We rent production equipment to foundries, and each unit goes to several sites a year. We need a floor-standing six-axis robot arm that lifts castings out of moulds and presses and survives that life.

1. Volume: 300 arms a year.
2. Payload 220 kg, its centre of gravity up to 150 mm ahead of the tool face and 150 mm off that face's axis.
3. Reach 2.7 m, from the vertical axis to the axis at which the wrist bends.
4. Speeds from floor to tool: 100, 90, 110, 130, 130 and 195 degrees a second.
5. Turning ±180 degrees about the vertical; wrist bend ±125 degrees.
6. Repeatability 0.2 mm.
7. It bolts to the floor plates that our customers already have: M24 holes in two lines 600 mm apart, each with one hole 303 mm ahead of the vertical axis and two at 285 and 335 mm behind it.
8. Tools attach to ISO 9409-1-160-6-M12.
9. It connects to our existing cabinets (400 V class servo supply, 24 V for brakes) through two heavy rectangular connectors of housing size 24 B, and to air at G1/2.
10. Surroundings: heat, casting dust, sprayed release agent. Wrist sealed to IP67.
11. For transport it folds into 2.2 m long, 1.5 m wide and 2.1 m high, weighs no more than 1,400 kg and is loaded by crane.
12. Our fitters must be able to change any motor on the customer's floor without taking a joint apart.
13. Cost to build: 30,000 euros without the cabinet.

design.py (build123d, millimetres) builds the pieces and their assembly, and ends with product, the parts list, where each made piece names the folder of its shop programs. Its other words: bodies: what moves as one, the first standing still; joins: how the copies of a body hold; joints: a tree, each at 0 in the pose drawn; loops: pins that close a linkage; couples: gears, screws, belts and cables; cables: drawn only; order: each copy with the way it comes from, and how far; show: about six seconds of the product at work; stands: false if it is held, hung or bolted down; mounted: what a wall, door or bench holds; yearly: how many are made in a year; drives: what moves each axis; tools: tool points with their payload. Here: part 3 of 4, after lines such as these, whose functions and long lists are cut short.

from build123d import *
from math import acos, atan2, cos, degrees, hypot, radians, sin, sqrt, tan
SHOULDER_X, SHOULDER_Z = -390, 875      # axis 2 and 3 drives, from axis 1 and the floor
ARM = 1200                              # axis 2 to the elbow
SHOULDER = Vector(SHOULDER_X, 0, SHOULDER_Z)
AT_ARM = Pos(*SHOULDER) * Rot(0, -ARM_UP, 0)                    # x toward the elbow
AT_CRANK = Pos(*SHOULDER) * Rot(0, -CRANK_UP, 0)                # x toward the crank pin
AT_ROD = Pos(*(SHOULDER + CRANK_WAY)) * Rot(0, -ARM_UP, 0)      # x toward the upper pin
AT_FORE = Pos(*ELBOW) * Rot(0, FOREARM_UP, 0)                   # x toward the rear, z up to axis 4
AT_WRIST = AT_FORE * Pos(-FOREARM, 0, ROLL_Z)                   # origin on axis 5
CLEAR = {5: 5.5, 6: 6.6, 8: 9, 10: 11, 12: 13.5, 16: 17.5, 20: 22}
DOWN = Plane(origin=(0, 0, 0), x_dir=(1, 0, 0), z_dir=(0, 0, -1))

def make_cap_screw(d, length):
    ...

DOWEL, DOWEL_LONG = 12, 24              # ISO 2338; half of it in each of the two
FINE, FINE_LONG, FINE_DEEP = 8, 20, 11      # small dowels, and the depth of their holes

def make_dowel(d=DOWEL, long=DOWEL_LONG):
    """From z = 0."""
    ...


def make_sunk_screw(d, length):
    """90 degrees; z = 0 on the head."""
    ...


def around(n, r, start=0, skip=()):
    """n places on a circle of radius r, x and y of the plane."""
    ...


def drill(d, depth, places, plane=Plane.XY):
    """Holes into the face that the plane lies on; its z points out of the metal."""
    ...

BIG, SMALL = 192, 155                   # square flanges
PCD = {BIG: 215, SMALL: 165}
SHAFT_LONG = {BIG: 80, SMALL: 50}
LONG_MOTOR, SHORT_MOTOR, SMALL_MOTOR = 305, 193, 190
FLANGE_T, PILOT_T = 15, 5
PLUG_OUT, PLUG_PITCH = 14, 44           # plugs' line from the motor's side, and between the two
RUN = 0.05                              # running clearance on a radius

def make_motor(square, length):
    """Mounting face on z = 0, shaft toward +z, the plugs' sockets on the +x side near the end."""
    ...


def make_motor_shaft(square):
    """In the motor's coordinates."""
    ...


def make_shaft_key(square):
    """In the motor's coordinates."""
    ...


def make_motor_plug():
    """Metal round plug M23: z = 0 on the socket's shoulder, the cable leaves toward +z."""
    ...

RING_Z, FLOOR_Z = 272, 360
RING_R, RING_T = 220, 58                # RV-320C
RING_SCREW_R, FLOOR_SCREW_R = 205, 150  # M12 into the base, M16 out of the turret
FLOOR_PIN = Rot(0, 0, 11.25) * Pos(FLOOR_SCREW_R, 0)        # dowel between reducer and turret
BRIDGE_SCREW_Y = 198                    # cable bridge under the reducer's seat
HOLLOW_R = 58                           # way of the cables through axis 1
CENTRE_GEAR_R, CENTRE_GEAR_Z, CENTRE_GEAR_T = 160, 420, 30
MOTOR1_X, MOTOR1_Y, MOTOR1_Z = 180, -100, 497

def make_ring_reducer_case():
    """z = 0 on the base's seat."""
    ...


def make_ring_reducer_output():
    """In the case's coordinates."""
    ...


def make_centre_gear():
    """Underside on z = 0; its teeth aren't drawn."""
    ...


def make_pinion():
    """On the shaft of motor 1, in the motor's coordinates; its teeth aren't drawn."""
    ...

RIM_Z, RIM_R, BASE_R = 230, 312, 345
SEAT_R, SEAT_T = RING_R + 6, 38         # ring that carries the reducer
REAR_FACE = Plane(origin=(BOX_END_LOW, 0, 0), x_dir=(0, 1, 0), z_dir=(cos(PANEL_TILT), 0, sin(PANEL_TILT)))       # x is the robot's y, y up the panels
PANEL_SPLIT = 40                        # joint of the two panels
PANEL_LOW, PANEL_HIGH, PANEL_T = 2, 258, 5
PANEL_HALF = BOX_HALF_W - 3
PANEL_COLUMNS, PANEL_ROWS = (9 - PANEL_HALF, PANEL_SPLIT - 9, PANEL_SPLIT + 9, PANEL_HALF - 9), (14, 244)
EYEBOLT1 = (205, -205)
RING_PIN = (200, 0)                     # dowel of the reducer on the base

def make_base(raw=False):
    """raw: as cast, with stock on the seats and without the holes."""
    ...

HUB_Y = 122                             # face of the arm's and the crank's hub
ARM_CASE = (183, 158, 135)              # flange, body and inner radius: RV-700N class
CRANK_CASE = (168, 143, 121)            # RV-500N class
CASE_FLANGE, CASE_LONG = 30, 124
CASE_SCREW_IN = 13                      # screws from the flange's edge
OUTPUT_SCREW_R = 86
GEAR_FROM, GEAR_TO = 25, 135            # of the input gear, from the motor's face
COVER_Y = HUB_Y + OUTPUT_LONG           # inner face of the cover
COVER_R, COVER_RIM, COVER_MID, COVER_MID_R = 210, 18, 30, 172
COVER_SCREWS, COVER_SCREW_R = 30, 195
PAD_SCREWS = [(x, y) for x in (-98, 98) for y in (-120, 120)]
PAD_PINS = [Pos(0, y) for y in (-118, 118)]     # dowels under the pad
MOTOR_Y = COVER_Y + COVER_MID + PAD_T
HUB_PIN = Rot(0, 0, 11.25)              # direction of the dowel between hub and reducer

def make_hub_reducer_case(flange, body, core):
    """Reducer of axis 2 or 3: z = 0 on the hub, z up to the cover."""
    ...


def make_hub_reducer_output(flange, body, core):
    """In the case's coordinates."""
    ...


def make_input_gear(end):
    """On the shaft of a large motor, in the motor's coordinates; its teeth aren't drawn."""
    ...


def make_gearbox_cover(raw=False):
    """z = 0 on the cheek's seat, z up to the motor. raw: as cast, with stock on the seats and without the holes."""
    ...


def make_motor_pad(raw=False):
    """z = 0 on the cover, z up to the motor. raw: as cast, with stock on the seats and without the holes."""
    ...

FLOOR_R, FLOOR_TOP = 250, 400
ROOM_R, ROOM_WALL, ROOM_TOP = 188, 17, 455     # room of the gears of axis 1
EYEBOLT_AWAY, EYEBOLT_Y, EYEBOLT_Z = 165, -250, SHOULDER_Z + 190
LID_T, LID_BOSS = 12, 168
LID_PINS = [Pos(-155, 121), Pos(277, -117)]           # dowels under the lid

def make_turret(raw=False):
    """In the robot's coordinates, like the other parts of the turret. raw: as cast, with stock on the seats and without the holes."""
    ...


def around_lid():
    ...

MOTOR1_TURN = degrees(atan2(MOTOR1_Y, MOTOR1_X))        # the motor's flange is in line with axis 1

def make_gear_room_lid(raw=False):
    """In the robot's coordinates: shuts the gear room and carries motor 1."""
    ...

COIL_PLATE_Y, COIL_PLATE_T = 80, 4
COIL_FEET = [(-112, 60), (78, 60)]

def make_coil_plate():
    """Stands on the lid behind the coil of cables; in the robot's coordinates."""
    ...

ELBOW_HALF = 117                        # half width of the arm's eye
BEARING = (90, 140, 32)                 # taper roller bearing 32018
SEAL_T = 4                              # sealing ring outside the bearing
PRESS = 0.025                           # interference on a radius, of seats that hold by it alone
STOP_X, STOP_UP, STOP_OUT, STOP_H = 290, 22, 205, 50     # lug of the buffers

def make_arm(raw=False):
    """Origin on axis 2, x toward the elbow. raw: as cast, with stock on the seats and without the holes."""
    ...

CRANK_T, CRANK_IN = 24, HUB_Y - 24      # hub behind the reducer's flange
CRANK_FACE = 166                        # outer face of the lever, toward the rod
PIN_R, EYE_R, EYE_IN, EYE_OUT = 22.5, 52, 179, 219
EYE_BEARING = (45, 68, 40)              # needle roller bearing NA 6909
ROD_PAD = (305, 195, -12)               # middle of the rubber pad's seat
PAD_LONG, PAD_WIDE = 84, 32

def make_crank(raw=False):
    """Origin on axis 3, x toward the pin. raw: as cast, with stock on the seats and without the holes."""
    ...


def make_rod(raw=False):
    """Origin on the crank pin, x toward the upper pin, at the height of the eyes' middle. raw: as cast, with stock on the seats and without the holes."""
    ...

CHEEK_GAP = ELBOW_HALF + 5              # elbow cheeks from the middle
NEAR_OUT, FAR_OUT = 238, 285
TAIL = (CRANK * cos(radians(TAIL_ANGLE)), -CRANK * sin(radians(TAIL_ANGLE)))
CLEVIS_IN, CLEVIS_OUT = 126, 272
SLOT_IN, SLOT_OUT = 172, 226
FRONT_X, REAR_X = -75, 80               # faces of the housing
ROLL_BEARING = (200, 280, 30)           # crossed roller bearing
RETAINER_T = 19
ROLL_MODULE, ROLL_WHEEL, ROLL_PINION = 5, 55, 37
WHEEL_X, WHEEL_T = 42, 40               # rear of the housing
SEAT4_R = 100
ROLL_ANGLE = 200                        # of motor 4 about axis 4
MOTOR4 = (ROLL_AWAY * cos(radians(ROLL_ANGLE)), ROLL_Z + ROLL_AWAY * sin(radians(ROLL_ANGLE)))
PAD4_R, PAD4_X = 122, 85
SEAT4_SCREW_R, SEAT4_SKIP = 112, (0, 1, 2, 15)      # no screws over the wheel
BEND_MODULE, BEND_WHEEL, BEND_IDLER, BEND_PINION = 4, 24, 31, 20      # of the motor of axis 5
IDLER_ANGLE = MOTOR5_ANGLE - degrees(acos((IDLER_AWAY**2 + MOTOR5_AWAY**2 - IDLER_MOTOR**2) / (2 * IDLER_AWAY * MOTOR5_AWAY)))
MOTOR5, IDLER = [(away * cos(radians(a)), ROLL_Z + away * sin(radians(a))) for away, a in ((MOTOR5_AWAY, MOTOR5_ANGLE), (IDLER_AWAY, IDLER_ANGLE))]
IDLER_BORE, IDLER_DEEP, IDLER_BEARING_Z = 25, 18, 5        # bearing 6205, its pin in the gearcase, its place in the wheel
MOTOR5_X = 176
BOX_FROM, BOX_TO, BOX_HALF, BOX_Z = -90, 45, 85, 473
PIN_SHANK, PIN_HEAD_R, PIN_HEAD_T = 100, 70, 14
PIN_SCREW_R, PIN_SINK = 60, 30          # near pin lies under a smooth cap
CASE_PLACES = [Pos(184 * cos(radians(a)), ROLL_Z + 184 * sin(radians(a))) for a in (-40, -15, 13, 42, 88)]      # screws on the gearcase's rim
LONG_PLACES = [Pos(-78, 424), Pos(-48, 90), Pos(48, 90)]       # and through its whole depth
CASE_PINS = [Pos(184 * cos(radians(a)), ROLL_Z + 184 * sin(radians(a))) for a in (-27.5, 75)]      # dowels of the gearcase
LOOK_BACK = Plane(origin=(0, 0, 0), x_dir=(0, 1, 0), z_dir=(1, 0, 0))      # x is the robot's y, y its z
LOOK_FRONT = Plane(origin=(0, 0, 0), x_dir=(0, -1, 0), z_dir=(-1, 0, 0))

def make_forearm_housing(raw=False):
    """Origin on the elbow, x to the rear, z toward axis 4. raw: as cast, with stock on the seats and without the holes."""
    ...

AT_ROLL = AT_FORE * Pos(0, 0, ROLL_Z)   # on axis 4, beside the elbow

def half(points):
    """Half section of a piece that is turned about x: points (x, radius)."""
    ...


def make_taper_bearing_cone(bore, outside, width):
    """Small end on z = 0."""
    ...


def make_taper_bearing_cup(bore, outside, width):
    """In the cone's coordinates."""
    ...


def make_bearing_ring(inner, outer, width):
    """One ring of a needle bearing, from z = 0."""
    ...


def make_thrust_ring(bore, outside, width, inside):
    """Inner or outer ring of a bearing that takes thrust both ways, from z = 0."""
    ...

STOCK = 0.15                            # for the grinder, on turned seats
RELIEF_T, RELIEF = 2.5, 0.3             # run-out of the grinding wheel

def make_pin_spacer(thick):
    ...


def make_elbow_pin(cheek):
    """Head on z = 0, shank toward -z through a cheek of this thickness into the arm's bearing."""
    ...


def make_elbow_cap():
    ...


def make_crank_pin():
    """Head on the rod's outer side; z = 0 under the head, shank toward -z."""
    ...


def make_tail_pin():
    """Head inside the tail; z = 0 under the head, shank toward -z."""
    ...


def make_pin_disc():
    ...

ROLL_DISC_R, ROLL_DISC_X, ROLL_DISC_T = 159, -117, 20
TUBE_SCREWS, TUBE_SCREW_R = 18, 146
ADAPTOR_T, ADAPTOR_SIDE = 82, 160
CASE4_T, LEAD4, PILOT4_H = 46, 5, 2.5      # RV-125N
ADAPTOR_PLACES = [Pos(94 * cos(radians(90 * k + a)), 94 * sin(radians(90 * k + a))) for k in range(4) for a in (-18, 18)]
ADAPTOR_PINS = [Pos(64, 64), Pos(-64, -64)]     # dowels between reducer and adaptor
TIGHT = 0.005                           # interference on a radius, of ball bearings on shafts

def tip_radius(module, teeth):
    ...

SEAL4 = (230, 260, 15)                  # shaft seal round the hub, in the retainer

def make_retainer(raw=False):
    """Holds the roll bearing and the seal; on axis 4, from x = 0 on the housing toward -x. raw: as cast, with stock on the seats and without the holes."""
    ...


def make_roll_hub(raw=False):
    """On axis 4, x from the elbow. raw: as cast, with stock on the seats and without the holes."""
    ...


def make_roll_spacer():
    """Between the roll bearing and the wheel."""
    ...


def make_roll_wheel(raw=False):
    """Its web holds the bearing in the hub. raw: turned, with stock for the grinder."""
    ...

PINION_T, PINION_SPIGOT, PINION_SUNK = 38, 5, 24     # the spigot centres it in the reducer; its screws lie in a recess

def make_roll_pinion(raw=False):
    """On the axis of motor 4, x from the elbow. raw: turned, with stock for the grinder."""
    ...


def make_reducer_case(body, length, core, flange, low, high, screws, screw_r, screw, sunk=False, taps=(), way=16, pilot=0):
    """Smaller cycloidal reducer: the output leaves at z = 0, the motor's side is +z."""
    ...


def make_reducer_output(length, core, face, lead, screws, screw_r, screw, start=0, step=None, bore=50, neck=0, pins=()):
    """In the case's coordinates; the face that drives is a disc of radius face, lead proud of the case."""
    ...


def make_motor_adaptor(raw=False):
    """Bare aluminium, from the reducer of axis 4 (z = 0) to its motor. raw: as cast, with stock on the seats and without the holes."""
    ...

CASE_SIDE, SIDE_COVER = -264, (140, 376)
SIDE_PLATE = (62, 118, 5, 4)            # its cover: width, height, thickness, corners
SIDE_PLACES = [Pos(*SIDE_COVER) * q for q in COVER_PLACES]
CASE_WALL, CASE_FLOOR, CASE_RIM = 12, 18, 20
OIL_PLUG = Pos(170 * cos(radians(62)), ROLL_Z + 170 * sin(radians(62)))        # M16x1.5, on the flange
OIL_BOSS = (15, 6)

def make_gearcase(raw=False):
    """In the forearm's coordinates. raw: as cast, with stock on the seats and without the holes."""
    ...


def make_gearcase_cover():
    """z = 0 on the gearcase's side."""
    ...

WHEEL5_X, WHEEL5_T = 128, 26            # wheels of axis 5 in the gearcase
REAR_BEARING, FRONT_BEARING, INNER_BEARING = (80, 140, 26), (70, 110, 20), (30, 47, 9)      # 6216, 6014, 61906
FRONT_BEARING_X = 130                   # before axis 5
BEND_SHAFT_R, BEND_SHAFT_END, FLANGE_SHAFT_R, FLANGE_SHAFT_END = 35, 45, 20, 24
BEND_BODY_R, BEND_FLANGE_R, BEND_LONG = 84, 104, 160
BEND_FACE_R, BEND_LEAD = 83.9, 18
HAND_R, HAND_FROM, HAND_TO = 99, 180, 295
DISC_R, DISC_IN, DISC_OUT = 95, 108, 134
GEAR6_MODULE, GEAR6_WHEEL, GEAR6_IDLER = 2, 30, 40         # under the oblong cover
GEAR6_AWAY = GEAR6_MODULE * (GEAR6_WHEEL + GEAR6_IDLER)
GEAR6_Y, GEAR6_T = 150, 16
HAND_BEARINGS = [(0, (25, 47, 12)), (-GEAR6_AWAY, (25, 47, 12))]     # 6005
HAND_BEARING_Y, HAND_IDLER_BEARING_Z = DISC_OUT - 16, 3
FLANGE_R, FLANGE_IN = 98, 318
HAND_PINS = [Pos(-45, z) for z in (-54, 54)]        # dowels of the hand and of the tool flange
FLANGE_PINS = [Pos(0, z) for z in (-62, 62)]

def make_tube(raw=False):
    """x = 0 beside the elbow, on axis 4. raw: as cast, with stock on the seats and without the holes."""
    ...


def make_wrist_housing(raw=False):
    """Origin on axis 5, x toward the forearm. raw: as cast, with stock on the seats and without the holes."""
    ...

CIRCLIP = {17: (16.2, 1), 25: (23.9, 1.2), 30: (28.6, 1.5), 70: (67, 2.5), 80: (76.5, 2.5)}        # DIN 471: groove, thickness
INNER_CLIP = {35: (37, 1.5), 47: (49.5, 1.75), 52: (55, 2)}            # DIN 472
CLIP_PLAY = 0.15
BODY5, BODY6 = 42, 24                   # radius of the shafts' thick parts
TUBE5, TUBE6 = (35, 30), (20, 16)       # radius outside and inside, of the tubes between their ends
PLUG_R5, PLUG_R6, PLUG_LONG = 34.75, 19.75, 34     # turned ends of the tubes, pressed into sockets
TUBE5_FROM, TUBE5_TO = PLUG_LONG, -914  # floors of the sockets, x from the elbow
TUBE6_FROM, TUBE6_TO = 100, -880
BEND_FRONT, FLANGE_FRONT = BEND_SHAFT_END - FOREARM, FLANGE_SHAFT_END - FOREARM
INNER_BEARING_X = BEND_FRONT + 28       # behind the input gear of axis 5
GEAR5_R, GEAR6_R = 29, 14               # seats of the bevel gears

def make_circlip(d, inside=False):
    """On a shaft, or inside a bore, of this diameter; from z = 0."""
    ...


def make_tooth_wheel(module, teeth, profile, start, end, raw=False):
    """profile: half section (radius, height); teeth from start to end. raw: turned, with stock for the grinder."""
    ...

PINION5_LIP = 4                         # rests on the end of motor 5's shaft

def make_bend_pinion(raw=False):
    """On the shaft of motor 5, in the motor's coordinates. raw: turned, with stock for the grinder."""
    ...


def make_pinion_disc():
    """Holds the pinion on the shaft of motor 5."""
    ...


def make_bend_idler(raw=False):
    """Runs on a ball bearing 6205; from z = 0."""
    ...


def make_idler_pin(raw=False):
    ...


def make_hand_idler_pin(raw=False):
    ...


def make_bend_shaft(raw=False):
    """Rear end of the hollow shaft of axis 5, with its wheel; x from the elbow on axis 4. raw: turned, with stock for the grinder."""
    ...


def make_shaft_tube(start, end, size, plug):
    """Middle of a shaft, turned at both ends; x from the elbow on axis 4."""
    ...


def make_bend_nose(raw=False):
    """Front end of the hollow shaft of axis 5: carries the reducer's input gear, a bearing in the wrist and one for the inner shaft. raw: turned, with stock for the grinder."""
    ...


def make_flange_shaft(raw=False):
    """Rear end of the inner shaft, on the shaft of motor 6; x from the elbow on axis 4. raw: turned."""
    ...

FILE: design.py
def make_flange_nose(raw=False):
    """Front end of the inner shaft, with the seat of the bevel gear. raw: turned, with stock for the grinder."""
    more, front, rear = STOCK if raw else 0, FLANGE_FRONT, TUBE6_TO + PLUG_LONG
    seat, groove, wide = INNER_BEARING[0] / 2 + TIGHT, CIRCLIP[30][0] / 2, CIRCLIP[30][1] + CLIP_PLAY
    high = INNER_BEARING_X + INNER_BEARING[2]
    with BuildPart() as p:
        revolve(half([(front, 0), (front, GEAR6_R - 1), (front + 1, GEAR6_R + PRESS + more), (front + 14, GEAR6_R + PRESS + more), (front + 14, seat + more), (INNER_BEARING_X - wide, seat + more), (INNER_BEARING_X - wide, groove), (INNER_BEARING_X, groove), (INNER_BEARING_X, seat + more), (high, seat + more), (high, 18), (high + 14, 18), (high + 14, BODY6),
                      (rear, BODY6), (rear, PLUG_R6 - PRESS), (TUBE6_TO, PLUG_R6 - PRESS), (TUBE6_TO, 0)]), axis=Axis.X)
    return p.part


WHEEL6_SEAT, CROSS_BODY = 12, 14.3      # radius of the wheels' seats; of the shafts between the bevel gears and the bearings


def make_cross_shaft(start, raw=False):
    """Along axis 5, z = 0 on axis 4; its wheel lies at GEAR6_Y. raw: turned, with stock for the grinder."""
    more, low, high, end = STOCK if raw else 0, HAND_BEARING_Y, HAND_BEARING_Y + 12, GEAR6_Y + GEAR6_T
    with BuildPart() as p:
        with BuildSketch(Plane.XZ):
            Polygon((0, start), (11.5, start), (12.5 + PRESS + more, start + 1 + more), (12.5 + PRESS + more, 18), (CROSS_BODY, 18), (CROSS_BODY, low), (12.5 - RELIEF, low), (12.5 - RELIEF, low + RELIEF_T), (12.5 + TIGHT + more, low + RELIEF_T), (12.5 + TIGHT + more, high), (WHEEL6_SEAT + PRESS + more, high), (WHEEL6_SEAT + PRESS + more, end - 1 - more), (WHEEL6_SEAT - 1, end), (0, end), align=None)
        revolve(axis=Axis.Z)
    return p.part


def make_cross_wheel(raw=False):
    """Its hub rests on the bearing; z = 0 on the teeth."""
    tip, hub, bore = tip_radius(GEAR6_MODULE, GEAR6_WHEEL), HAND_BEARING_Y + 12 - GEAR6_Y, WHEEL6_SEAT - (STOCK if raw else 0)
    return make_tooth_wheel(GEAR6_MODULE, GEAR6_WHEEL, [(bore, hub), (15, hub), (15, 0), (tip - 0.5, 0), (tip, 0.5), (tip, GEAR6_T - 0.5), (tip - 0.5, GEAR6_T), (bore, GEAR6_T)], 0, GEAR6_T, raw)


def make_hand_idler(raw=False):
    """Runs on a ball bearing 6003; from z = 0."""
    tip, seat, less = tip_radius(GEAR6_MODULE, GEAR6_IDLER), 17.5 - TIGHT, STOCK if raw else 0
    groove, wide, clip = INNER_CLIP[35][0] / 2, INNER_CLIP[35][1] + CLIP_PLAY, HAND_IDLER_BEARING_Z + 10
    return make_tooth_wheel(GEAR6_MODULE, GEAR6_IDLER, [(15.5, 0), (tip - 0.5, 0), (tip, 0.5), (tip, GEAR6_T - 0.5), (tip - 0.5, GEAR6_T), (seat - less, GEAR6_T), (seat - less, clip + wide), (groove, clip + wide), (groove, clip), (seat - less, clip),
                                                        (seat - less, HAND_IDLER_BEARING_Z + less), (15.5, HAND_IDLER_BEARING_Z + less)], 0, GEAR6_T, raw)


# ---------------------------------------------------------------- plates, connectors, fittings
PLATE_T, BRACKET_T = 12, 4
PLATE_HALF, PLATE_FROM, PLATE_TO = 132, -97, BOX_TO + 4      # lifting plate: half width, front edge beside the lug, rear
LUG_X, LUG_BEND, LUG_FOOT, LUG_HEAD = -120, 20, 80, 47      # rear of its lug, bend, half widths below and on top
LUG_STRAIGHT, LUG_TOP, LUG_HOLE = BOX_Z + 34, 560, (34, 525)
FRAME_HALF, FRAME_LOW, FRAME_TALL = 112, 81, 62      # the bracket's feet on the gearcase
FRAME_END, FRAME_TILT, FRAME_SIDE = (338, -22), 34, 114      # its rear: lower corner, lean and length
BAR_H, FOOT_LONG, FRAME_BEND = 36, 52, 4
SLEEVE_OUT, SLEEVE_IN, SLEEVE_LONG = 70, 64, 130      # of the cables
SLEEVE_Y, SLEEVE_AWAY = -10, 43         # before the bar
SLEEVE_PLACES = [Pos(SLEEVE_Y + x, BAR_H / 2 + 4) for x in (-20, 20)]
HOSE_BOX = (60, 96, 80)
HOSE_BOX_Y = 152
CONNECTORS = {"big": [(-122, 148), (-58, 148)], "strip": (-172, 130), "air": (-5, 108), "small": (-5, 160)}
CONNECTOR_SCREWS = [(x, y) for x in (-18, 18) for y in (-59, 59)]
BRACKET_PLACES = [Pos(x, z) for x in (-80, 80) for z in (FRAME_LOW + 11, FRAME_LOW + FRAME_TALL - 11)]
PLATE_PLACES = [Pos(x, y) for x in (BOX_FROM + 12, BOX_TO - 12) for y in (-70, 70)]


def make_connector_panel():
    """x and y on the base's rear face, z outward."""
    with BuildPart() as p:
        low, high = -PANEL_HALF, PANEL_SPLIT - 0.5
        with Locations(((low + high) / 2, (PANEL_LOW + PANEL_HIGH) / 2, PANEL_T / 2)):
            Box(high - low, PANEL_HIGH - PANEL_LOW, PANEL_T)
        top = Plane.XY.offset(PANEL_T)
        drill(CLEAR[6], PANEL_T, [Pos(x, y) for x in PANEL_COLUMNS[:2] for y in PANEL_ROWS], top)
        drill(5, PANEL_T, [Pos(x + a, y + b) for x, y in CONNECTORS["big"] for a, b in CONNECTOR_SCREWS], top)
        drill(5, PANEL_T, [Pos(CONNECTORS["strip"][0], CONNECTORS["strip"][1] + b) for b in (-68, 68)], top)
        with Locations(*[(x, y, PANEL_T / 2) for x, y in CONNECTORS["big"]]):
            Box(34, 100, PANEL_T, mode=Mode.SUBTRACT)
        drill(21.5, PANEL_T, [Pos(*CONNECTORS["air"])], top)
        drill(5, PANEL_T, [Pos(CONNECTORS["small"][0], CONNECTORS["small"][1] + b) for b in (-19, 19)], top)
        drill(14, PANEL_T, [Pos(*CONNECTORS["small"])], top)
    return p.part


def make_blank_panel():
    with BuildPart() as p:
        low, high = PANEL_SPLIT + 0.5, PANEL_HALF
        with Locations(((low + high) / 2, (PANEL_LOW + PANEL_HIGH) / 2, PANEL_T / 2)):
            Box(high - low, PANEL_HIGH - PANEL_LOW, PANEL_T)
        drill(CLEAR[6], PANEL_T, [Pos(x, y) for x in PANEL_COLUMNS[2:] for y in PANEL_ROWS], Plane.XY.offset(PANEL_T))
        drill(3, STANDOFF_DEEP + 0.8, [Pos(BOARD_X, -BOARD_Y) * q for q in BOARD_PLACES], DOWN)
    return p.part


BOARD = (80, 60, 1.6)                   # memory board behind the blank panel
BOARD_X, BOARD_Y, BOARD_AWAY = 118, 120, 12     # its middle on the panel, length of its standoffs
BOARD_PLACES = [Pos(x, y) for x in (-35, 35) for y in (-25, 25)]
STANDOFF_DEEP = 3                       # its thread in the panel


BRIDGE_R, BRIDGE_HALF, BRIDGE_W, BRIDGE_T = 70, 212, 40, 4       # holds the cables under axis 1: middle, half length, width
BRIDGE_HOLE, BRIDGE_Z = 108, 204        # and its upper face
GRIP_IN = 90                            # round the bundle of cables
BRIDGE_PLACES = [Pos(0, y) for y in (-BRIDGE_SCREW_Y, BRIDGE_SCREW_Y)]


def make_cable_bridge():
    """z = 0 on its upper face."""
    with BuildPart() as p:
        with BuildSketch():
            Circle(BRIDGE_R)
            Rectangle(BRIDGE_W, 2 * BRIDGE_HALF)
            Circle(BRIDGE_HOLE / 2, mode=Mode.SUBTRACT)
        extrude(amount=-BRIDGE_T)
        drill(CLEAR[8], BRIDGE_T, BRIDGE_PLACES)
    return p.part


def make_bridge_sleeve():
    """Distance sleeve, from z = 0."""
    with BuildPart() as p:
        Cylinder(8, RING_Z - SEAT_T - BRIDGE_Z, align=(Align.CENTER, Align.CENTER, Align.MIN))
        Cylinder(4.2, RING_Z - SEAT_T - BRIDGE_Z, align=(Align.CENTER, Align.CENTER, Align.MIN), mode=Mode.SUBTRACT)
    return p.part


def make_bridge_grip():
    """Split rubber grommet in the bridge; in the bridge's coordinates. Its groove is as wide as the plate is thick."""
    with BuildPart() as p:
        for r, low, high in ((BRIDGE_HOLE / 2 + 7, 0, 6), (BRIDGE_HOLE / 2 + 0.3, -BRIDGE_T, 0), (BRIDGE_HOLE / 2 + 7, -BRIDGE_T - 6, -BRIDGE_T)):
            with Locations((0, 0, low)):
                Cylinder(r, high - low, align=(Align.CENTER, Align.CENTER, Align.MIN))
        Cylinder(GRIP_IN / 2, 40, mode=Mode.SUBTRACT)
    return p.part


def make_lid_grip():
    """Split rubber ring in the lid's neck, from z = 0."""
    with BuildPart() as p:
        Cylinder(HOLLOW_R + 0.3, 22, align=(Align.CENTER, Align.CENTER, Align.MIN))
        Cylinder(GRIP_IN / 2, 22, align=(Align.CENTER, Align.CENTER, Align.MIN), mode=Mode.SUBTRACT)
    return p.part


def make_memory_board():
    """Bare; parts on top, z = 0 on the underside."""
    with BuildPart() as p:
        Box(*BOARD, align=(Align.CENTER, Align.CENTER, Align.MIN))
        drill(3.2, BOARD[2], BOARD_PLACES, Plane.XY.offset(BOARD[2]))
    return p.part


def make_standoff():
    """M3, hexagon 5.5; z = 0 on the panel, its thread below."""
    with BuildPart() as p:
        with BuildSketch():
            RegularPolygon(2.75, 6, major_radius=False)
        extrude(amount=BOARD_AWAY)
        Cylinder(1.5, STANDOFF_DEEP - 0.2, align=(Align.CENTER, Align.CENTER, Align.MAX))
        drill(3, 8, [Pos()], Plane.XY.offset(BOARD_AWAY))
    return p.part


def make_heavy_connector():
    """Bulkhead housing 24 B; z = 0 on the panel."""
    with BuildPart() as p:
        Box(50, 130, 6, align=(Align.CENTER, Align.CENTER, Align.MIN))
        Box(26, 104, 40, align=(Align.CENTER, Align.CENTER, Align.MIN))
        with Locations((0, 0, 0)):
            Box(32, 98, 30, align=(Align.CENTER, Align.CENTER, Align.MAX))
        drill(CLEAR[5], 6, [Pos(*q) for q in CONNECTOR_SCREWS], Plane.XY.offset(6))
    return p.part


def make_small_connector():
    """Bulkhead housing 3 A; z = 0 on the panel."""
    with BuildPart() as p:
        Box(28, 50, 5, align=(Align.CENTER, Align.CENTER, Align.MIN))
        Box(20, 26, 26, align=(Align.CENTER, Align.CENTER, Align.MIN))
        drill(CLEAR[5], 5, [Pos(0, -19), Pos(0, 19)], Plane.XY.offset(5))
    return p.part


def make_terminal_strip():
    with BuildPart() as p:
        Box(22, 152, 14, align=(Align.CENTER, Align.CENTER, Align.MIN))
        drill(CLEAR[5], 14, [Pos(0, -68), Pos(0, 68)], Plane.XY.offset(14))
    return p.part


def make_air_inlet():
    """G1/2; z = 0 on the panel."""
    with BuildPart() as p:
        with BuildSketch():
            RegularPolygon(13.5, 6, major_radius=False)
        extrude(amount=12)
        Cylinder(10.5, 24, align=(Align.CENTER, Align.CENTER, Align.MIN))
        Cylinder(10.5, 14, align=(Align.CENTER, Align.CENTER, Align.MAX))
        Cylinder(7, 80, mode=Mode.SUBTRACT)
    return p.part


def make_air_nut():
    """Behind the panel, z = 0 on it."""
    with BuildPart() as p:
        with BuildSketch():
            RegularPolygon(13.5, 6, major_radius=False)
        extrude(amount=-6)
        Cylinder(10.5, 20, mode=Mode.SUBTRACT)
    return p.part


def make_eyebolt():
    """DIN 580 M20; z = 0 under the collar."""
    with BuildPart() as p:
        Cylinder(20, 8, align=(Align.CENTER, Align.CENTER, Align.MIN))
        Cylinder(10, 30, align=(Align.CENTER, Align.CENTER, Align.MAX))
        with Locations(Pos(0, 0, 38) * Rot(90, 0, 0)):
            Torus(28, 8)
    return p.part


def make_grease_nipple():
    """DIN 71412 M6; z = 0 under the hexagon."""
    with BuildPart() as p:
        with BuildSketch():
            RegularPolygon(3.5, 6, major_radius=False)
        extrude(amount=4)
        Cylinder(2.5, 9, align=(Align.CENTER, Align.CENTER, Align.MIN))
        Cylinder(3, 5.5, align=(Align.CENTER, Align.CENTER, Align.MAX))
        Cylinder(1, 40, mode=Mode.SUBTRACT)
    return p.part


def make_oil_plug():
    """DIN 908 M16x1.5; z = 0 under the collar."""
    with BuildPart() as p:
        Cylinder(10.5, 3, align=(Align.CENTER, Align.CENTER, Align.MIN))
        Cylinder(8, 12, align=(Align.CENTER, Align.CENTER, Align.MAX))
        chamfer(p.edges().filter_by(GeomType.CIRCLE).sort_by(Axis.Z)[0], 1)
        with BuildSketch(Plane.XY.offset(3)):
            RegularPolygon(4, 6, major_radius=False)
        extrude(amount=-7.5, mode=Mode.SUBTRACT)
    return p.part


def make_buffer():
    """Rubber buffer with M10 stud; z = 0 on the lug."""
    with BuildPart() as p:
        Cylinder(20, 26, align=(Align.CENTER, Align.CENTER, Align.MIN))
        fillet(p.edges().sort_by(Axis.Z)[-1], 4)
        Cylinder(5, 16, align=(Align.CENTER, Align.CENTER, Align.MAX))
    return p.part


def make_rubber_pad():
    """On the rod, with M8 stud; z = 0 on the rod's seat."""
    with BuildPart() as p:
        with BuildSketch():
            RectangleRounded(PAD_LONG, PAD_WIDE, 4)
        extrude(amount=20)
        Cylinder(4, 16, align=(Align.CENTER, Align.CENTER, Align.MAX))
    return p.part


def make_lifting_plate():
    """On the terminal box, in the forearm's coordinates; its front lug carries the arm at a crane."""
    front, bend, top = LUG_X - PLATE_T, PLATE_T + LUG_BEND, BOX_Z + PLATE_T
    with BuildPart() as p:
        with BuildSketch(Plane.XZ.offset(-LUG_FOOT)):       # lug and its bend
            with BuildLine():
                Polyline((LUG_X + LUG_BEND, BOX_Z), (LUG_X + LUG_BEND, top))
                RadiusArc((LUG_X + LUG_BEND, top), (LUG_X, BOX_Z + bend), LUG_BEND)
                Polyline((LUG_X, BOX_Z + bend), (LUG_X, LUG_TOP), (front, LUG_TOP), (front, BOX_Z + bend))
                RadiusArc((front, BOX_Z + bend), (LUG_X + LUG_BEND, BOX_Z), -bend)
            make_face()
        extrude(amount=2 * LUG_FOOT)
        with BuildSketch(LOOK_BACK.offset(front)):
            for side in (-1, 1):
                Polygon((side * LUG_FOOT, LUG_STRAIGHT), (side * LUG_HEAD, LUG_TOP), (side * LUG_FOOT, LUG_TOP), align=None)
            with Locations((0, LUG_HOLE[1])):
                Circle(LUG_HOLE[0] / 2)
        extrude(amount=PLATE_T, mode=Mode.SUBTRACT)
        with Locations(((LUG_X + LUG_BEND + PLATE_TO) / 2, 0, BOX_Z)):
            Box(PLATE_TO - LUG_X - LUG_BEND, 2 * LUG_FOOT, PLATE_T, align=(Align.CENTER, Align.CENTER, Align.MIN))
        with Locations(((PLATE_FROM + PLATE_TO) / 2, 0, BOX_Z)):
            Box(PLATE_TO - PLATE_FROM, 2 * PLATE_HALF, PLATE_T, align=(Align.CENTER, Align.CENTER, Align.MIN))
        drill(CLEAR[10], PLATE_T, PLATE_PLACES, Plane.XY.offset(top))
        drill(CLEAR[6], PLATE_T, HOSE_PLACES, Plane.XY.offset(top))
        drill(5, PLATE_T, COUPLING_PLACES, Plane.XY.offset(top))
    return p.part


COUPLING = (-61, 20, 76, 20)            # its place behind the lug, depth, width and height
COUPLING_PLACES = [Pos(COUPLING[0], y) for y in (-32, 32)]


def make_coupling_block():
    """Three air couplings of the dress pack in one block, toward the rear; z = 0 on the lifting plate."""
    x, deep, wide, high = COUPLING
    with BuildPart() as p:
        with Locations((x, 0, 0)):
            Box(deep, wide, high, align=(Align.CENTER, Align.CENTER, Align.MIN))
        with BuildSketch(LOOK_BACK.offset(x + deep / 2)):
            with Locations(*[(y, high / 2) for y in (-19, 0, 19)]):
                Circle(8)
        extrude(amount=12)
        with BuildSketch(LOOK_BACK.offset(x + deep / 2 + 12)):
            with Locations(*[(y, high / 2) for y in (-19, 0, 19)]):
                Circle(4)
        extrude(amount=-14, mode=Mode.SUBTRACT)
        drill(CLEAR[5], high, COUPLING_PLACES, Plane.XY.offset(high))
    return p.part


HOSE_PLACES = [Pos(x, 112) for x in (-15, 25)]


def make_hose_box():
    """Connector box of the dress pack, hung under the lifting plate; in the forearm's coordinates."""
    x, y, z = HOSE_BOX
    with BuildPart() as p:
        with Locations((5, HOSE_BOX_Y, BOX_Z)):
            Box(x, y, z, align=(Align.CENTER, Align.MIN, Align.MAX))
            Box(x, HOSE_BOX_Y - 94, 12, align=(Align.CENTER, Align.MAX, Align.MAX))
        drill(6, 11, HOSE_PLACES, Plane.XY.offset(BOX_Z))
    return p.part


FRAME = Plane(origin=(FRAME_END[0], 0, FRAME_END[1]), x_dir=(0, 1, 0), z_dir=(cos(radians(FRAME_TILT)), 0, -sin(radians(FRAME_TILT))))      # rear of the cable bracket, in the forearm's coordinates; y up its slope


def make_cable_bracket():
    """Bar between the two arms; z = 0 on its rear face, x = 0 on the forearm's middle."""
    with BuildPart() as p:
        with Locations((0, 4, 0)):
            Box(2 * (FRAME_HALF - BRACKET_T), BAR_H, BRACKET_T, align=(Align.CENTER, Align.MIN, Align.MAX))
        drill(CLEAR[6], BRACKET_T, SLEEVE_PLACES)
    return p.part


def bracket_outline():
    """x and z of the cable bracket's arm, from its foot's bend to the rear, each with the corner's radius."""
    start = MOTOR5_X + BRACKET_T + FRAME_BEND
    low, top = FRAME_LOW, FRAME_LOW + FRAME_TALL
    x, z = FRAME_END
    tilt = radians(FRAME_TILT)
    return [(start, top, 0), (start + 4, top, 0), (x + FRAME_SIDE * sin(tilt), z + FRAME_SIDE * cos(tilt), 6), (x, z, 6), (x - 38, z, 10), (start + 4, low, 0), (start, low, 0)]


def make_bracket_arm(side):
    """In the forearm's coordinates; its foot stands on the gearcase, under the motor of axis 6."""
    corners = bracket_outline()
    with BuildPart() as p:
        with BuildSketch(Plane.XZ.offset(-side * FRAME_HALF)) as outline:
            Polygon(*[q[:2] for q in corners], align=None)
            for x, z, r in corners:
                if r:
                    fillet(outline.vertices().sort_by_distance((x, z))[0], r)
        extrude(amount=side * BRACKET_T)
        with BuildSketch(Plane.XY.offset(FRAME_LOW)):
            with BuildLine():
                out, bend = side * FRAME_HALF, BRACKET_T + FRAME_BEND
                l1 = Line((MOTOR5_X + bend, out), (MOTOR5_X + bend, out - side * BRACKET_T))
                RadiusArc(l1 @ 1, (MOTOR5_X + BRACKET_T, out - side * bend), -side * FRAME_BEND)
                Polyline((MOTOR5_X + BRACKET_T, out - side * bend), (MOTOR5_X + BRACKET_T, out - side * FOOT_LONG), (MOTOR5_X, out - side * FOOT_LONG), (MOTOR5_X, out - side * bend))
                RadiusArc((MOTOR5_X, out - side * bend), l1 @ 0, side * bend)
            make_face()
        extrude(amount=FRAME_TALL)
        drill(CLEAR[8], BRACKET_T, [q for q in BRACKET_PLACES if side * q.position.X > 0], LOOK_BACK.offset(MOTOR5_X + BRACKET_T))
    return p.part


def make_cable_sleeve():
    """Bought; in the bar's coordinates, its foot on the bar's front."""
    with BuildPart() as p:
        with BuildSketch(Plane.XZ.offset(10)):
            with Locations((SLEEVE_Y, -BRACKET_T - SLEEVE_AWAY)):
                Circle(SLEEVE_OUT / 2)
        extrude(amount=-SLEEVE_LONG)
        with Locations((SLEEVE_Y, 7, -BRACKET_T)):
            Box(56, 30, SLEEVE_AWAY, align=(Align.CENTER, Align.MIN, Align.MAX))
        with BuildSketch(Plane.XZ.offset(10)):
            with Locations((SLEEVE_Y, -BRACKET_T - SLEEVE_AWAY)):
                Circle(SLEEVE_IN / 2)
        extrude(amount=-SLEEVE_LONG, mode=Mode.SUBTRACT)
        drill(6, 10, SLEEVE_PLACES, Plane.XY.offset(-BRACKET_T))
    return p.part


# ---------------------------------------------------------------- places
IN_WORLD = Pos()
AT_RING = Pos(0, 0, RING_Z)
AT_MOTOR1 = Pos(MOTOR1_X, MOTOR1_Y, MOTOR1_Z) * Rot(180, 0, 0)
NEAR = Pos(*SHOULDER) * Rot(90, 0, 0)           # z toward motor 2
FAR = Pos(*SHOULDER) * Rot(-90, 0, 0)           # z toward motor 3
ARM_NEAR, CRANK_FAR = AT_ARM * Rot(90, 0, 0), AT_CRANK * Rot(-90, 0, 0)
ELBOW_NEAR, ELBOW_FAR = AT_FORE * Rot(90, 0, 0), AT_FORE * Rot(-90, 0, 0)
ARM_EYE = {-1: AT_ARM * Pos(ARM, 0, 0) * Rot(90, 0, 0), 1: AT_ARM * Pos(ARM, 0, 0) * Rot(-90, 0, 0)}
TAIL_FAR = AT_FORE * Pos(TAIL[0], 0, TAIL[1]) * Rot(-90, 0, 0)
CRANK_PIN_FAR = AT_ROD * Rot(-90, 0, 0)
BACK = AT_FORE * LOOK_BACK.location             # x is the robot's y, z to the rear
CASE_NEAR = AT_FORE * Plane.XZ.offset(-CASE_SIDE).location
ROLL_BACK = AT_ROLL * LOOK_BACK.location
ROLL_FRONT = AT_ROLL * LOOK_FRONT.location
DRIVE4 = BACK * Pos(*MOTOR4)                    # z = 0 beside the elbow
WRIST_NEAR, WRIST_FAR = AT_WRIST * Rot(90, 0, 0), AT_WRIST * Rot(-90, 0, 0)
HAND_FRONT = AT_WRIST * LOOK_FRONT.location
WRIST_BACK = AT_WRIST * LOOK_BACK.location
PANEL = REAR_FACE.location
AT_BOARD = PANEL * Pos(BOARD_X, BOARD_Y, -BOARD_AWAY) * Rot(180, 0, 0)


def up(z):
    return Pos(0, 0, z)


REDUCER4 = (72, CASE4_T, 60, PAD4_R, 0, CASE4_T, 16, SEAT4_SCREW_R, 8, False, ADAPTOR_PLACES, 30, SEAT4_R - RUN)
REDUCER6 = (BEND_BODY_R, 80, 74, FLANGE_R, 0, 20, 16, 91.3, 8, True)


def mesh(turn, teeth, others, way):
    """How far the next wheel is turned, so that it meshes with one of so many teeth, turned so far, in this direction from it."""
    return way + 180 - (0.5 - (way - turn) * teeth / 360 % 1) * 360 / others


PINION_TURN = mesh(0, ROLL_WHEEL, ROLL_PINION, ROLL_ANGLE)
IDLER_TURN = mesh(0, BEND_WHEEL, BEND_IDLER, IDLER_ANGLE)
PINION5_TURN = 180 - (mesh(IDLER_TURN, BEND_IDLER, BEND_PINION, degrees(atan2(MOTOR5[1] - IDLER[1], MOTOR5[0] - IDLER[0]))))          # the motor looks the other way
GEAR6_TURN = [mesh(0, GEAR6_WHEEL, GEAR6_IDLER, 180)]
GEAR6_TURN.append(mesh(GEAR6_TURN[0], GEAR6_IDLER, GEAR6_WHEEL, 180))

MOTOR_AT = {1: AT_MOTOR1 * Rot(0, 0, -90 - MOTOR1_TURN), 2: Pos(*SHOULDER) * Pos(0, -MOTOR_Y, 0) * Rot(-90, 0, 0) * Rot(0, 0, 90), 3: Pos(*SHOULDER) * Pos(0, MOTOR_Y, 0) * Rot(90, 0, 0) * Rot(0, 0, -90),
            4: DRIVE4 * up(PAD4_X + CASE4_T + ADAPTOR_T) * Rot(180, 0, 90), 5: BACK * Pos(*MOTOR5) * up(MOTOR5_X) * Rot(180, 0, 180), 6: ROLL_BACK * up(MOTOR5_X) * Rot(180, 0, 0)}
SHAFT_AT = {5: MOTOR_AT[5] * Rot(0, 0, PINION5_TURN), 6: MOTOR_AT[6]}
MOTOR_SIZE = {1: (BIG, LONG_MOTOR), 2: (BIG, LONG_MOTOR), 3: (BIG, LONG_MOTOR), 4: (BIG, SHORT_MOTOR), 5: (SMALL, SMALL_MOTOR), 6: (SMALL, SMALL_MOTOR)}
DRIVE4_SEAT = DRIVE4 * up(PAD4_X)
DRIVE5 = WRIST_FAR * up(BEND_LEAD - DISC_IN)
DRIVE6 = AT_WRIST * Pos(-HAND_TO - 20, 0, 0) * LOOK_BACK.location


IDLER_PIN = BACK * Pos(*IDLER) * up(WHEEL5_X + IDLER_BEARING_Z + 15) * Rot(180, 0, 0)
HAND_IDLER = WRIST_NEAR * Pos(-GEAR6_AWAY / 2, 0, GEAR6_Y)
FINE_AT = [*[up(ROOM_TOP) * q for q in LID_PINS], *[side * up(COVER_Y + COVER_MID) * q for side in (NEAR, FAR) for q in PAD_PINS], *[BACK * up(REAR_X) * q for q in CASE_PINS],
           *[DRIVE4_SEAT * up(CASE4_T) * q for q in ADAPTOR_PINS], *[WRIST_NEAR * up(DISC_IN) * q for q in HAND_PINS], *[HAND_FRONT * up(FLANGE_IN) * q for q in FLANGE_PINS]]      # middles of the small dowels


def screws_of(motor):
    square, length = MOTOR_SIZE[motor]
    return [MOTOR_AT[motor] * Pos(0, 0, -FLANGE_T) * Rot(180, 0, 0) * q for q in around(4, PCD[square] / 2, 45)]


def plugs_of(motor):
    square, length = MOTOR_SIZE[motor]
    return [MOTOR_AT[motor] * Pos((square - 6) / 2 + PLUG_OUT, y, 58 - length) for y in (-PLUG_PITCH / 2, PLUG_PITCH / 2)]


if __name__ == "__main__":
    motor, motor_shaft, plug = make_motor(BIG, LONG_MOTOR), make_motor_shaft(BIG), make_motor_plug()
    small_motor, small_shaft = make_motor(SMALL, SMALL_MOTOR), make_motor_shaft(SMALL)
    gear, pad = make_input_gear(GEAR_TO), make_motor_pad()

    cone, cup = make_taper_bearing_cone(*BEARING), make_taper_bearing_cup(*BEARING)
    needle_in, needle_out = make_bearing_ring(PIN_R, 27.5, EYE_BEARING[2]), make_bearing_ring(27.5 + RUN, EYE_BEARING[1] / 2, EYE_BEARING[2] - 0.4)
    sunk, clip47, cross_wheel = make_sunk_screw(8, 35), make_circlip(47, True), make_cross_wheel()
    elbow_seal, dowel, nipple = make_bearing_ring(PIN_SHANK / 2 + 0.5, BEARING[1] / 2, SEAL_T - 0.5), make_dowel(), make_grease_nipple()
    heavy, eyebolt, buffer, thin = make_heavy_connector(), make_eyebolt(), make_buffer(), make_pin_spacer(EYE_IN - SLOT_IN)
    standoff, sleeve, fine = make_standoff(), make_bridge_sleeve(), make_dowel(FINE, FINE_LONG)
    screw = {(d, long): make_cap_screw(d, long) for d, long in ((3, 6), (5, 12), (5, 20), (5, 25), (6, 12), (6, 16), (6, 20), (6, 35), (8, 16), (8, 20), (8, 25), (8, 30), (8, 35), (8, 50), (8, 65), (10, 30), (10, 35), (10, 40), (10, 120), (12, 35), (12, 40), (12, 45), (12, 50), (12, 60), (12, 80), (16, 55), (16, 60))}
    assembly = Compound(children=[
        make_base(),  # Base-1
        PANEL * make_connector_panel(),  # Connector panel-1
        up(BRIDGE_Z) * make_cable_bridge(),  # Cable bridge-1
        *[up(BRIDGE_Z) * q * sleeve for q in BRIDGE_PLACES],  # Bridge sleeve
        *[up(BRIDGE_Z - BRIDGE_T) * q * Rot(180, 0, 0) * screw[8, 50] for q in BRIDGE_PLACES],  # Bridge screw
        up(BRIDGE_Z) * make_bridge_grip(),  # Bridge grip-1
        up(ROOM_TOP + 16) * make_lid_grip(),  # Lid grip-1
        PANEL * make_blank_panel(),  # Blank panel-1
        *[PANEL * Pos(BOARD_X, BOARD_Y) * q * Rot(180, 0, 0) * standoff for q in BOARD_PLACES],  # Board standoff
        AT_BOARD * make_memory_board(),  # Memory board-1
        *[AT_BOARD * up(BOARD[2]) * q * screw[3, 6] for q in BOARD_PLACES],  # Board screw
        *[PANEL * up(PANEL_T) * Pos(x, y) * screw[6, 16] for x in PANEL_COLUMNS for y in PANEL_ROWS],  # Panel screw
        *[PANEL * up(PANEL_T) * Pos(x, y) * heavy for x, y in CONNECTORS["big"]],  # Heavy connector
        *[PANEL * up(PANEL_T + 6) * Pos(x + a, y + b) * screw[5, 12] for x, y in CONNECTORS["big"] for a, b in CONNECTOR_SCREWS],  # Connector screw
        PANEL * up(PANEL_T) * Pos(*CONNECTORS["small"]) * make_small_connector(),  # Small connector-1
        *[PANEL * up(PANEL_T + 5) * Pos(CONNECTORS["small"][0], CONNECTORS["small"][1] + b) * screw[5, 12] for b in (-19, 19)],  # Small connector screw
        PANEL * up(PANEL_T) * Pos(*CONNECTORS["strip"]) * make_terminal_strip(),  # Terminal strip-1
        *[PANEL * up(PANEL_T + 14) * Pos(CONNECTORS["strip"][0], CONNECTORS["strip"][1] + b) * screw[5, 20] for b in (-68, 68)],  # Strip screw
        PANEL * up(PANEL_T) * Pos(*CONNECTORS["air"]) * make_air_inlet(),  # Air inlet-1
        PANEL * Pos(*CONNECTORS["air"]) * make_air_nut(),  # Air inlet nut-1
        AT_RING * make_ring_reducer_case(),  # Ring reducer case-1
        AT_RING * make_ring_reducer_output(),  # Ring reducer output-1
        *[AT_RING * up(RING_T) * q * screw[12, 80] for q in around(16, RING_SCREW_R, 11.25)],  # Ring screw
        Pos(*EYEBOLT1, RIM_Z) * eyebolt,  # Eyebolt-1
        make_turret(),  # Turret-1
        *[up(FLOOR_TOP) * q * screw[16, 60] for q in around(16, FLOOR_SCREW_R)],  # Floor screw
        up(CENTRE_GEAR_Z) * make_centre_gear(),  # Centre gear-1
        make_gear_room_lid(),  # Gear room lid-1
        make_coil_plate(),  # Coil plate-1
        *[up(ROOM_TOP + LID_T + COIL_PLATE_T) * Pos(*q) * screw[8, 16] for q in COIL_FEET],  # Coil plate screw
        *[up(ROOM_TOP + LID_T) * q * screw[8, 30] for q in around_lid()],  # Lid screw
        Pos(SHOULDER_X - EYEBOLT_AWAY, EYEBOLT_Y, EYEBOLT_Z) * eyebolt,  # Eyebolt-2
        *[MOTOR_AT[k] * motor for k in (1, 2, 3)],  # Motor
        *[MOTOR_AT[k] * motor_shaft for k in (1, 2, 3)],  # Motor shaft
        MOTOR_AT[1] * make_pinion(),  # Pinion-1
        MOTOR_AT[2] * gear,  # Arm input gear-1
        MOTOR_AT[3] * gear,  # Crank input gear-1
        ARM_NEAR * up(HUB_Y) * make_hub_reducer_case(*ARM_CASE),  # Arm reducer case-1
        CRANK_FAR * up(HUB_Y) * make_hub_reducer_case(*CRANK_CASE),  # Crank reducer case-1
        NEAR * up(HUB_Y) * make_hub_reducer_output(*ARM_CASE),  # Arm reducer output-1
        FAR * up(HUB_Y) * make_hub_reducer_output(*CRANK_CASE),  # Crank reducer output-1
        NEAR * up(COVER_Y) * make_gearbox_cover(),  # Gearbox cover-1
        *[side * up(COVER_Y + COVER_MID) * q * screw[16, 55] for side in (NEAR, FAR) for q in around(12, OUTPUT_SCREW_R)],  # Output screw
        *[NEAR * up(COVER_Y + COVER_RIM) * q * screw[10, 35] for q in around(COVER_SCREWS, COVER_SCREW_R, 6)],  # Cover screw
        *[side * up(COVER_Y + COVER_MID) * pad for side in (NEAR, FAR)],  # Motor pad
        *[side * up(MOTOR_Y) * Pos(*q) * screw[12, 60] for side in (NEAR, FAR) for q in PAD_SCREWS],  # Pad screw
        *[q * screw[12, 40] for k in (1, 2, 3, 4) for q in screws_of(k)],  # Motor screw
        AT_ARM * make_arm(),  # Arm-1
        *[ARM_NEAR * up(HUB_Y + CASE_FLANGE) * q * screw[12, 60] for q in around(16, ARM_CASE[0] - CASE_SCREW_IN)],  # Hub screw
        *[AT_ARM * Pos(STOP_X, 30 - STOP_OUT, STOP_UP + side * STOP_H / 2) * Rot(0 if side > 0 else 180, 0, 0) * buffer for side in (-1, 1)],  # Buffer
        *[ARM_EYE[side] * up(ELBOW_HALF - SEAL_T - BEARING[2]) * cup for side in (-1, 1)],  # Elbow bearing cup
        *[ARM_EYE[side] * up(ELBOW_HALF - SEAL_T - BEARING[2]) * cone for side in (-1, 1)],  # Elbow bearing cone
        *[ARM_EYE[side] * up(ELBOW_HALF - SEAL_T) * elbow_seal for side in (-1, 1)],  # Elbow seal
        Pos(*RING_PIN, RING_Z - DOWEL_LONG / 2) * dowel,  # Dowel-1
        up(FLOOR_Z - DOWEL_LONG / 2) * FLOOR_PIN * dowel,  # Dowel-2
        *[hub * up(HUB_Y - DOWEL_LONG / 2) * HUB_PIN * Pos(case[0] - CASE_SCREW_IN, 0) * dowel for hub, case in ((ARM_NEAR, ARM_CASE), (CRANK_FAR, CRANK_CASE))],  # Dowel
        *[q * up(-FINE_LONG / 2) * fine for q in FINE_AT],  # Small dowel
        *[AT_ROD * Pos(x, (EYE_IN + EYE_OUT) / 2, -EYE_R) * Rot(180, 0, 0) * nipple for x in (0, ARM)],  # Grease nipple
        AT_CRANK * make_crank(),  # Crank-1
        *[CRANK_FAR * up(HUB_Y + CASE_FLANGE) * q * screw[12, 50] for q in around(16, CRANK_CASE[0] - CASE_SCREW_IN)],  # Crank screw
        CRANK_PIN_FAR * up(EYE_OUT) * make_crank_pin(),  # Crank pin-1
        AT_ROD * Pos(0, CRANK_IN, 0) * Rot(90, 0, 0) * make_sunk_screw(12, 45),  # Crank pin screw-1
        CRANK_PIN_FAR * up(CRANK_FACE) * make_pin_spacer(EYE_IN - CRANK_FACE),  # Thick spacer-1
        AT_ROD * make_rod(),  # Rod-1
        AT_ROD * Pos(*ROD_PAD) * make_rubber_pad(),  # Rubber pad-1
        *[AT_ROD * Pos(x, 0, 0) * Rot(-90, 0, 0) * up(EYE_IN + 0.2) * needle_out for x in (0, ARM)],  # Needle bearing cup
        *[AT_ROD * Pos(x, 0, 0) * Rot(-90, 0, 0) * up(EYE_IN) * needle_in for x in (0, ARM)],  # Needle bearing sleeve
        *[TAIL_FAR * up(y) * thin for y in (SLOT_IN, EYE_OUT)],  # Thin spacer
        TAIL_FAR * up(CLEVIS_IN) * Rot(180, 0, 0) * make_tail_pin(),  # Tail pin-1
        TAIL_FAR * up(CLEVIS_OUT) * make_pin_disc(),  # Pin disc-1
        TAIL_FAR * up(CLEVIS_OUT + 8) * screw[12, 35],  # Tail pin screw-1
        AT_FORE * make_forearm_housing(),  # Forearm housing-1
        ELBOW_NEAR * up(NEAR_OUT - PIN_SINK) * make_elbow_pin(NEAR_OUT - PIN_SINK - CHEEK_GAP),  # Near elbow pin-1
        ELBOW_FAR * up(FAR_OUT) * make_elbow_pin(FAR_OUT - CHEEK_GAP),  # Far elbow pin-1
        *[place * up(PIN_HEAD_T) * q * screw[10, 30] for place in (ELBOW_NEAR * up(NEAR_OUT - PIN_SINK), ELBOW_FAR * up(FAR_OUT)) for q in around(6, PIN_SCREW_R, 30)],  # Elbow screw
        ELBOW_NEAR * up(NEAR_OUT) * make_elbow_cap(),  # Elbow cap-1
        ROLL_BACK * up(FRONT_X) * make_thrust_ring(*ROLL_BEARING, False),  # Roll bearing outer ring-1
        ROLL_BACK * up(FRONT_X) * make_thrust_ring(*ROLL_BEARING, True),  # Roll bearing inner ring-1
        AT_ROLL * Pos(FRONT_X, 0, 0) * make_retainer(),  # Retainer-1
        *[ROLL_FRONT * up(RETAINER_T - FRONT_X) * q * sunk for q in around(16, 157, 11.25)],  # Retainer screw
        ROLL_FRONT * up(RETAINER_T - SEAL4[2] - FRONT_X) * make_bearing_ring(SEAL4[0] / 2 - 0.3, SEAL4[1] / 2, SEAL4[2]),  # Roll seal-1
        AT_ROLL * make_roll_hub(),  # Roll hub-1
        AT_ROLL * make_roll_spacer(),  # Roll spacer-1
        AT_ROLL * make_roll_wheel(),  # Roll wheel-1
        *[ROLL_BACK * up(WHEEL_X + WHEEL_T) * q * screw[10, 30] for q in around(12, 83)],  # Wheel screw
        DRIVE4_SEAT * make_reducer_case(*REDUCER4),  # Roll reducer case-1
        DRIVE4_SEAT * Rot(0, 0, PINION_TURN) * make_reducer_output(CASE4_T, 60, 60, LEAD4, 8, 38, 10, bore=60),  # Roll reducer output-1
        AT_FORE * Pos(0, *MOTOR4) * Rot(PINION_TURN, 0, 0) * make_roll_pinion(),  # Roll pinion-1
        *[DRIVE4 * Rot(0, 0, PINION_TURN) * up(WHEEL_X + PINION_SUNK) * Rot(180, 0, 0) * q * screw[10, 30] for q in around(8, 38)],  # Pinion screw
        *[DRIVE4_SEAT * up(CASE4_T) * q * screw[8, 65] for q in around(16, SEAT4_SCREW_R, 11.25, SEAT4_SKIP)],  # Roll reducer screw
        DRIVE4_SEAT * up(CASE4_T) * make_motor_adaptor(),  # Motor adaptor-1
        *[DRIVE4_SEAT * up(CASE4_T + 14) * q * screw[8, 30] for q in ADAPTOR_PLACES],  # Adaptor screw
        MOTOR_AT[4] * make_motor(BIG, SHORT_MOTOR),  # Roll motor-1
        MOTOR_AT[4] * motor_shaft,  # Roll motor shaft-1
        MOTOR_AT[4] * make_input_gear(ADAPTOR_T + 7),  # Roll input gear-1
        AT_FORE * make_gearcase(),  # Gearcase-1
        *[BACK * up(REAR_X + CASE_RIM) * q * screw[10, 40] for q in CASE_PLACES],  # Gearcase screw
        *[BACK * up(MOTOR5_X) * q * screw[10, 120] for q in LONG_PLACES],  # Long gearcase screw
        BACK * up(REAR_X + CASE_RIM + OIL_BOSS[1]) * OIL_PLUG * make_oil_plug(),  # Oil plug-1
        CASE_NEAR * Pos(*SIDE_COVER) * make_gearcase_cover(),  # Gearcase cover-1
        *[CASE_NEAR * up(SIDE_PLATE[2]) * q * screw[8, 16] for q in SIDE_PLACES],  # Gearcase cover screw
        *[MOTOR_AT[k] * small_motor for k in (5, 6)],  # Small motor
        *[SHAFT_AT[k] * small_shaft for k in (5, 6)],  # Small motor shaft
        *[q * screw[10, 30] for k in (5, 6) for q in screws_of(k)],  # Small motor screw
        *[q * plug for k in MOTOR_AT for q in plugs_of(k)],  # Motor plug
        SHAFT_AT[5] * make_bend_pinion(),  # Bend pinion-1
        *[MOTOR_AT[k] * make_shaft_key(BIG) for k in (1, 2, 3, 4)],  # Shaft key
        *[SHAFT_AT[k] * make_shaft_key(SMALL) for k in (5, 6)],  # Small shaft key
        *[MOTOR_AT[k] * up(end) * screw[8, 25] for k, end in ((1, SHAFT_LONG[BIG] + 8), (2, SHAFT_LONG[BIG] + 12), (3, SHAFT_LONG[BIG] + 12), (4, ADAPTOR_T + 7))],  # Gear screw
        MOTOR_AT[5] * up(SHAFT_LONG[SMALL] + PINION5_LIP) * make_pinion_disc(),  # Pinion disc-1
        MOTOR_AT[5] * up(SHAFT_LONG[SMALL] + PINION5_LIP + 5) * screw[6, 20],  # Pinion end screw-1
        BACK * Pos(*IDLER) * up(WHEEL5_X) * Rot(0, 0, IDLER_TURN) * make_bend_idler(),  # Bend idler-1
        BACK * Pos(*IDLER) * up(WHEEL5_X + IDLER_BEARING_Z) * make_thrust_ring(IDLER_BORE, 52, 15, False),  # Idler bearing cup-1
        BACK * Pos(*IDLER) * up(WHEEL5_X + IDLER_BEARING_Z) * make_thrust_ring(IDLER_BORE, 52, 15, True),  # Idler bearing cone-1
        BACK * Pos(*IDLER) * up(WHEEL5_X + IDLER_BEARING_Z + 15) * make_circlip(52, True),  # Inner circlip 52-1
        IDLER_PIN * make_idler_pin(),  # Idler pin-1
        IDLER_PIN * up(15) * make_circlip(25),  # Circlip 25-1
        AT_ROLL * make_bend_shaft(),  # Bend shaft-1
        AT_ROLL * make_shaft_tube(TUBE5_FROM, TUBE5_TO, TUBE5, PLUG_R5),  # Bend tube-1
        AT_ROLL * make_bend_nose(),  # Bend nose-1
        ROLL_BACK * up(WHEEL_X + 2) * make_thrust_ring(*REAR_BEARING, False),  # Rear bearing cup-1
        ROLL_BACK * up(WHEEL_X + 2) * make_thrust_ring(*REAR_BEARING, True),  # Rear bearing cone-1
        ROLL_BACK * up(WHEEL_X + 2) * Rot(180, 0, 0) * make_circlip(80),  # Circlip 80-1
        WRIST_BACK * up(FRONT_BEARING_X) * make_thrust_ring(*FRONT_BEARING, False),  # Front bearing cup-1
        WRIST_BACK * up(FRONT_BEARING_X) * make_thrust_ring(*FRONT_BEARING, True),  # Front bearing cone-1
        WRIST_BACK * up(FRONT_BEARING_X) * Rot(180, 0, 0) * make_circlip(70),  # Circlip 70-1
        WRIST_BACK * up(BEND_SHAFT_END) * make_bearing_ring(GEAR5_R, BEND_SHAFT_R - 0.1, 28),  # Bend input gear-1
        AT_ROLL * make_flange_shaft(),  # Flange shaft-1
        AT_ROLL * make_shaft_tube(TUBE6_FROM, TUBE6_TO, TUBE6, PLUG_R6),  # Flange tube-1
        AT_ROLL * make_flange_nose(),  # Flange nose-1
        ROLL_BACK * up(INNER_BEARING_X) * make_thrust_ring(*INNER_BEARING, False),  # Inner bearing cup-1
        ROLL_BACK * up(INNER_BEARING_X) * make_thrust_ring(*INNER_BEARING, True),  # Inner bearing cone-1
        ROLL_BACK * up(INNER_BEARING_X) * Rot(180, 0, 0) * make_circlip(30),  # Circlip 30-1
        WRIST_BACK * up(FLANGE_SHAFT_END) * make_bearing_ring(GEAR6_R, 20, 14),  # Drive bevel-1
        WRIST_NEAR * make_cross_shaft(-20),  # Cross shaft-1
        WRIST_NEAR * up(-18) * make_bearing_ring(12.5, 23.5, 36),  # Cross bevel-1
        *[WRIST_NEAR * Pos(x, 0, HAND_BEARING_Y) * make_thrust_ring(*size, False) for x, size in HAND_BEARINGS],  # Hand bearing cup
        *[WRIST_NEAR * Pos(x, 0, HAND_BEARING_Y) * make_thrust_ring(*size, True) for x, size in HAND_BEARINGS],  # Hand bearing cone
        ROLL_BACK * up(INNER_BEARING_X) * Rot(180, 0, 0) * clip47,  # Inner circlip 47-1
        *[WRIST_NEAR * Pos(x, 0, HAND_BEARING_Y + 12) * clip47 for x, size in HAND_BEARINGS],  # Inner circlip 47
        WRIST_NEAR * up(GEAR6_Y) * cross_wheel,  # Cross wheel-1
        HAND_IDLER * Rot(0, 0, GEAR6_TURN[0]) * make_hand_idler(),  # Hand idler-1
        HAND_IDLER * up(HAND_IDLER_BEARING_Z) * make_thrust_ring(17, 35, 10, False),  # Hand idler bearing cup-1
        HAND_IDLER * up(HAND_IDLER_BEARING_Z) * make_thrust_ring(17, 35, 10, True),  # Hand idler bearing cone-1
        HAND_IDLER * up(HAND_IDLER_BEARING_Z + 10) * make_circlip(35, True),  # Inner circlip 35-1
        HAND_IDLER * up(HAND_IDLER_BEARING_Z) * make_hand_idler_pin(),  # Hand idler pin-1
        HAND_IDLER * up(HAND_IDLER_BEARING_Z + 10) * make_circlip(17),  # Circlip 17-1
        WRIST_NEAR * Pos(-GEAR6_AWAY, 0, GEAR6_Y) * Rot(0, 0, GEAR6_TURN[1]) * cross_wheel,  # Hand wheel-1
        WRIST_NEAR * Pos(-GEAR6_AWAY, 0, 0) * make_cross_shaft(-12),  # Flange input shaft-1
        AT_FORE * make_lifting_plate(),  # Lifting plate-1
        *[AT_FORE * up(BOX_Z + PLATE_T) * q * screw[10, 30] for q in PLATE_PLACES],  # Plate screw
        AT_FORE * up(BOX_Z + PLATE_T) * make_coupling_block(),  # Coupling block-1
        *[AT_FORE * up(BOX_Z + PLATE_T + COUPLING[3]) * q * screw[5, 25] for q in COUPLING_PLACES],  # Coupling screw
        AT_FORE * make_hose_box(),  # Hose box-1
        *[AT_FORE * up(BOX_Z + PLATE_T) * q * screw[6, 20] for q in HOSE_PLACES],  # Hose box screw
        AT_FORE * FRAME.location * make_cable_bracket(),  # Cable bracket-1
        AT_FORE * make_bracket_arm(-1),  # Near bracket arm-1
        AT_FORE * make_bracket_arm(1),  # Far bracket arm-1
        AT_FORE * FRAME.location * make_cable_sleeve(),  # Cable sleeve-1
        *[AT_FORE * FRAME.location * q * screw[6, 12] for q in SLEEVE_PLACES],  # Sleeve screw
        *[BACK * up(MOTOR5_X + BRACKET_T) * q * screw[8, 16] for q in BRACKET_PLACES],  # Bracket screw
        AT_ROLL * make_tube(),  # Tube-1
        *[ROLL_FRONT * up(18 - ROLL_DISC_X) * q * screw[10, 35] for q in around(TUBE_SCREWS, TUBE_SCREW_R)],  # Tube screw
        AT_WRIST * make_wrist_housing(),  # Wrist housing-1
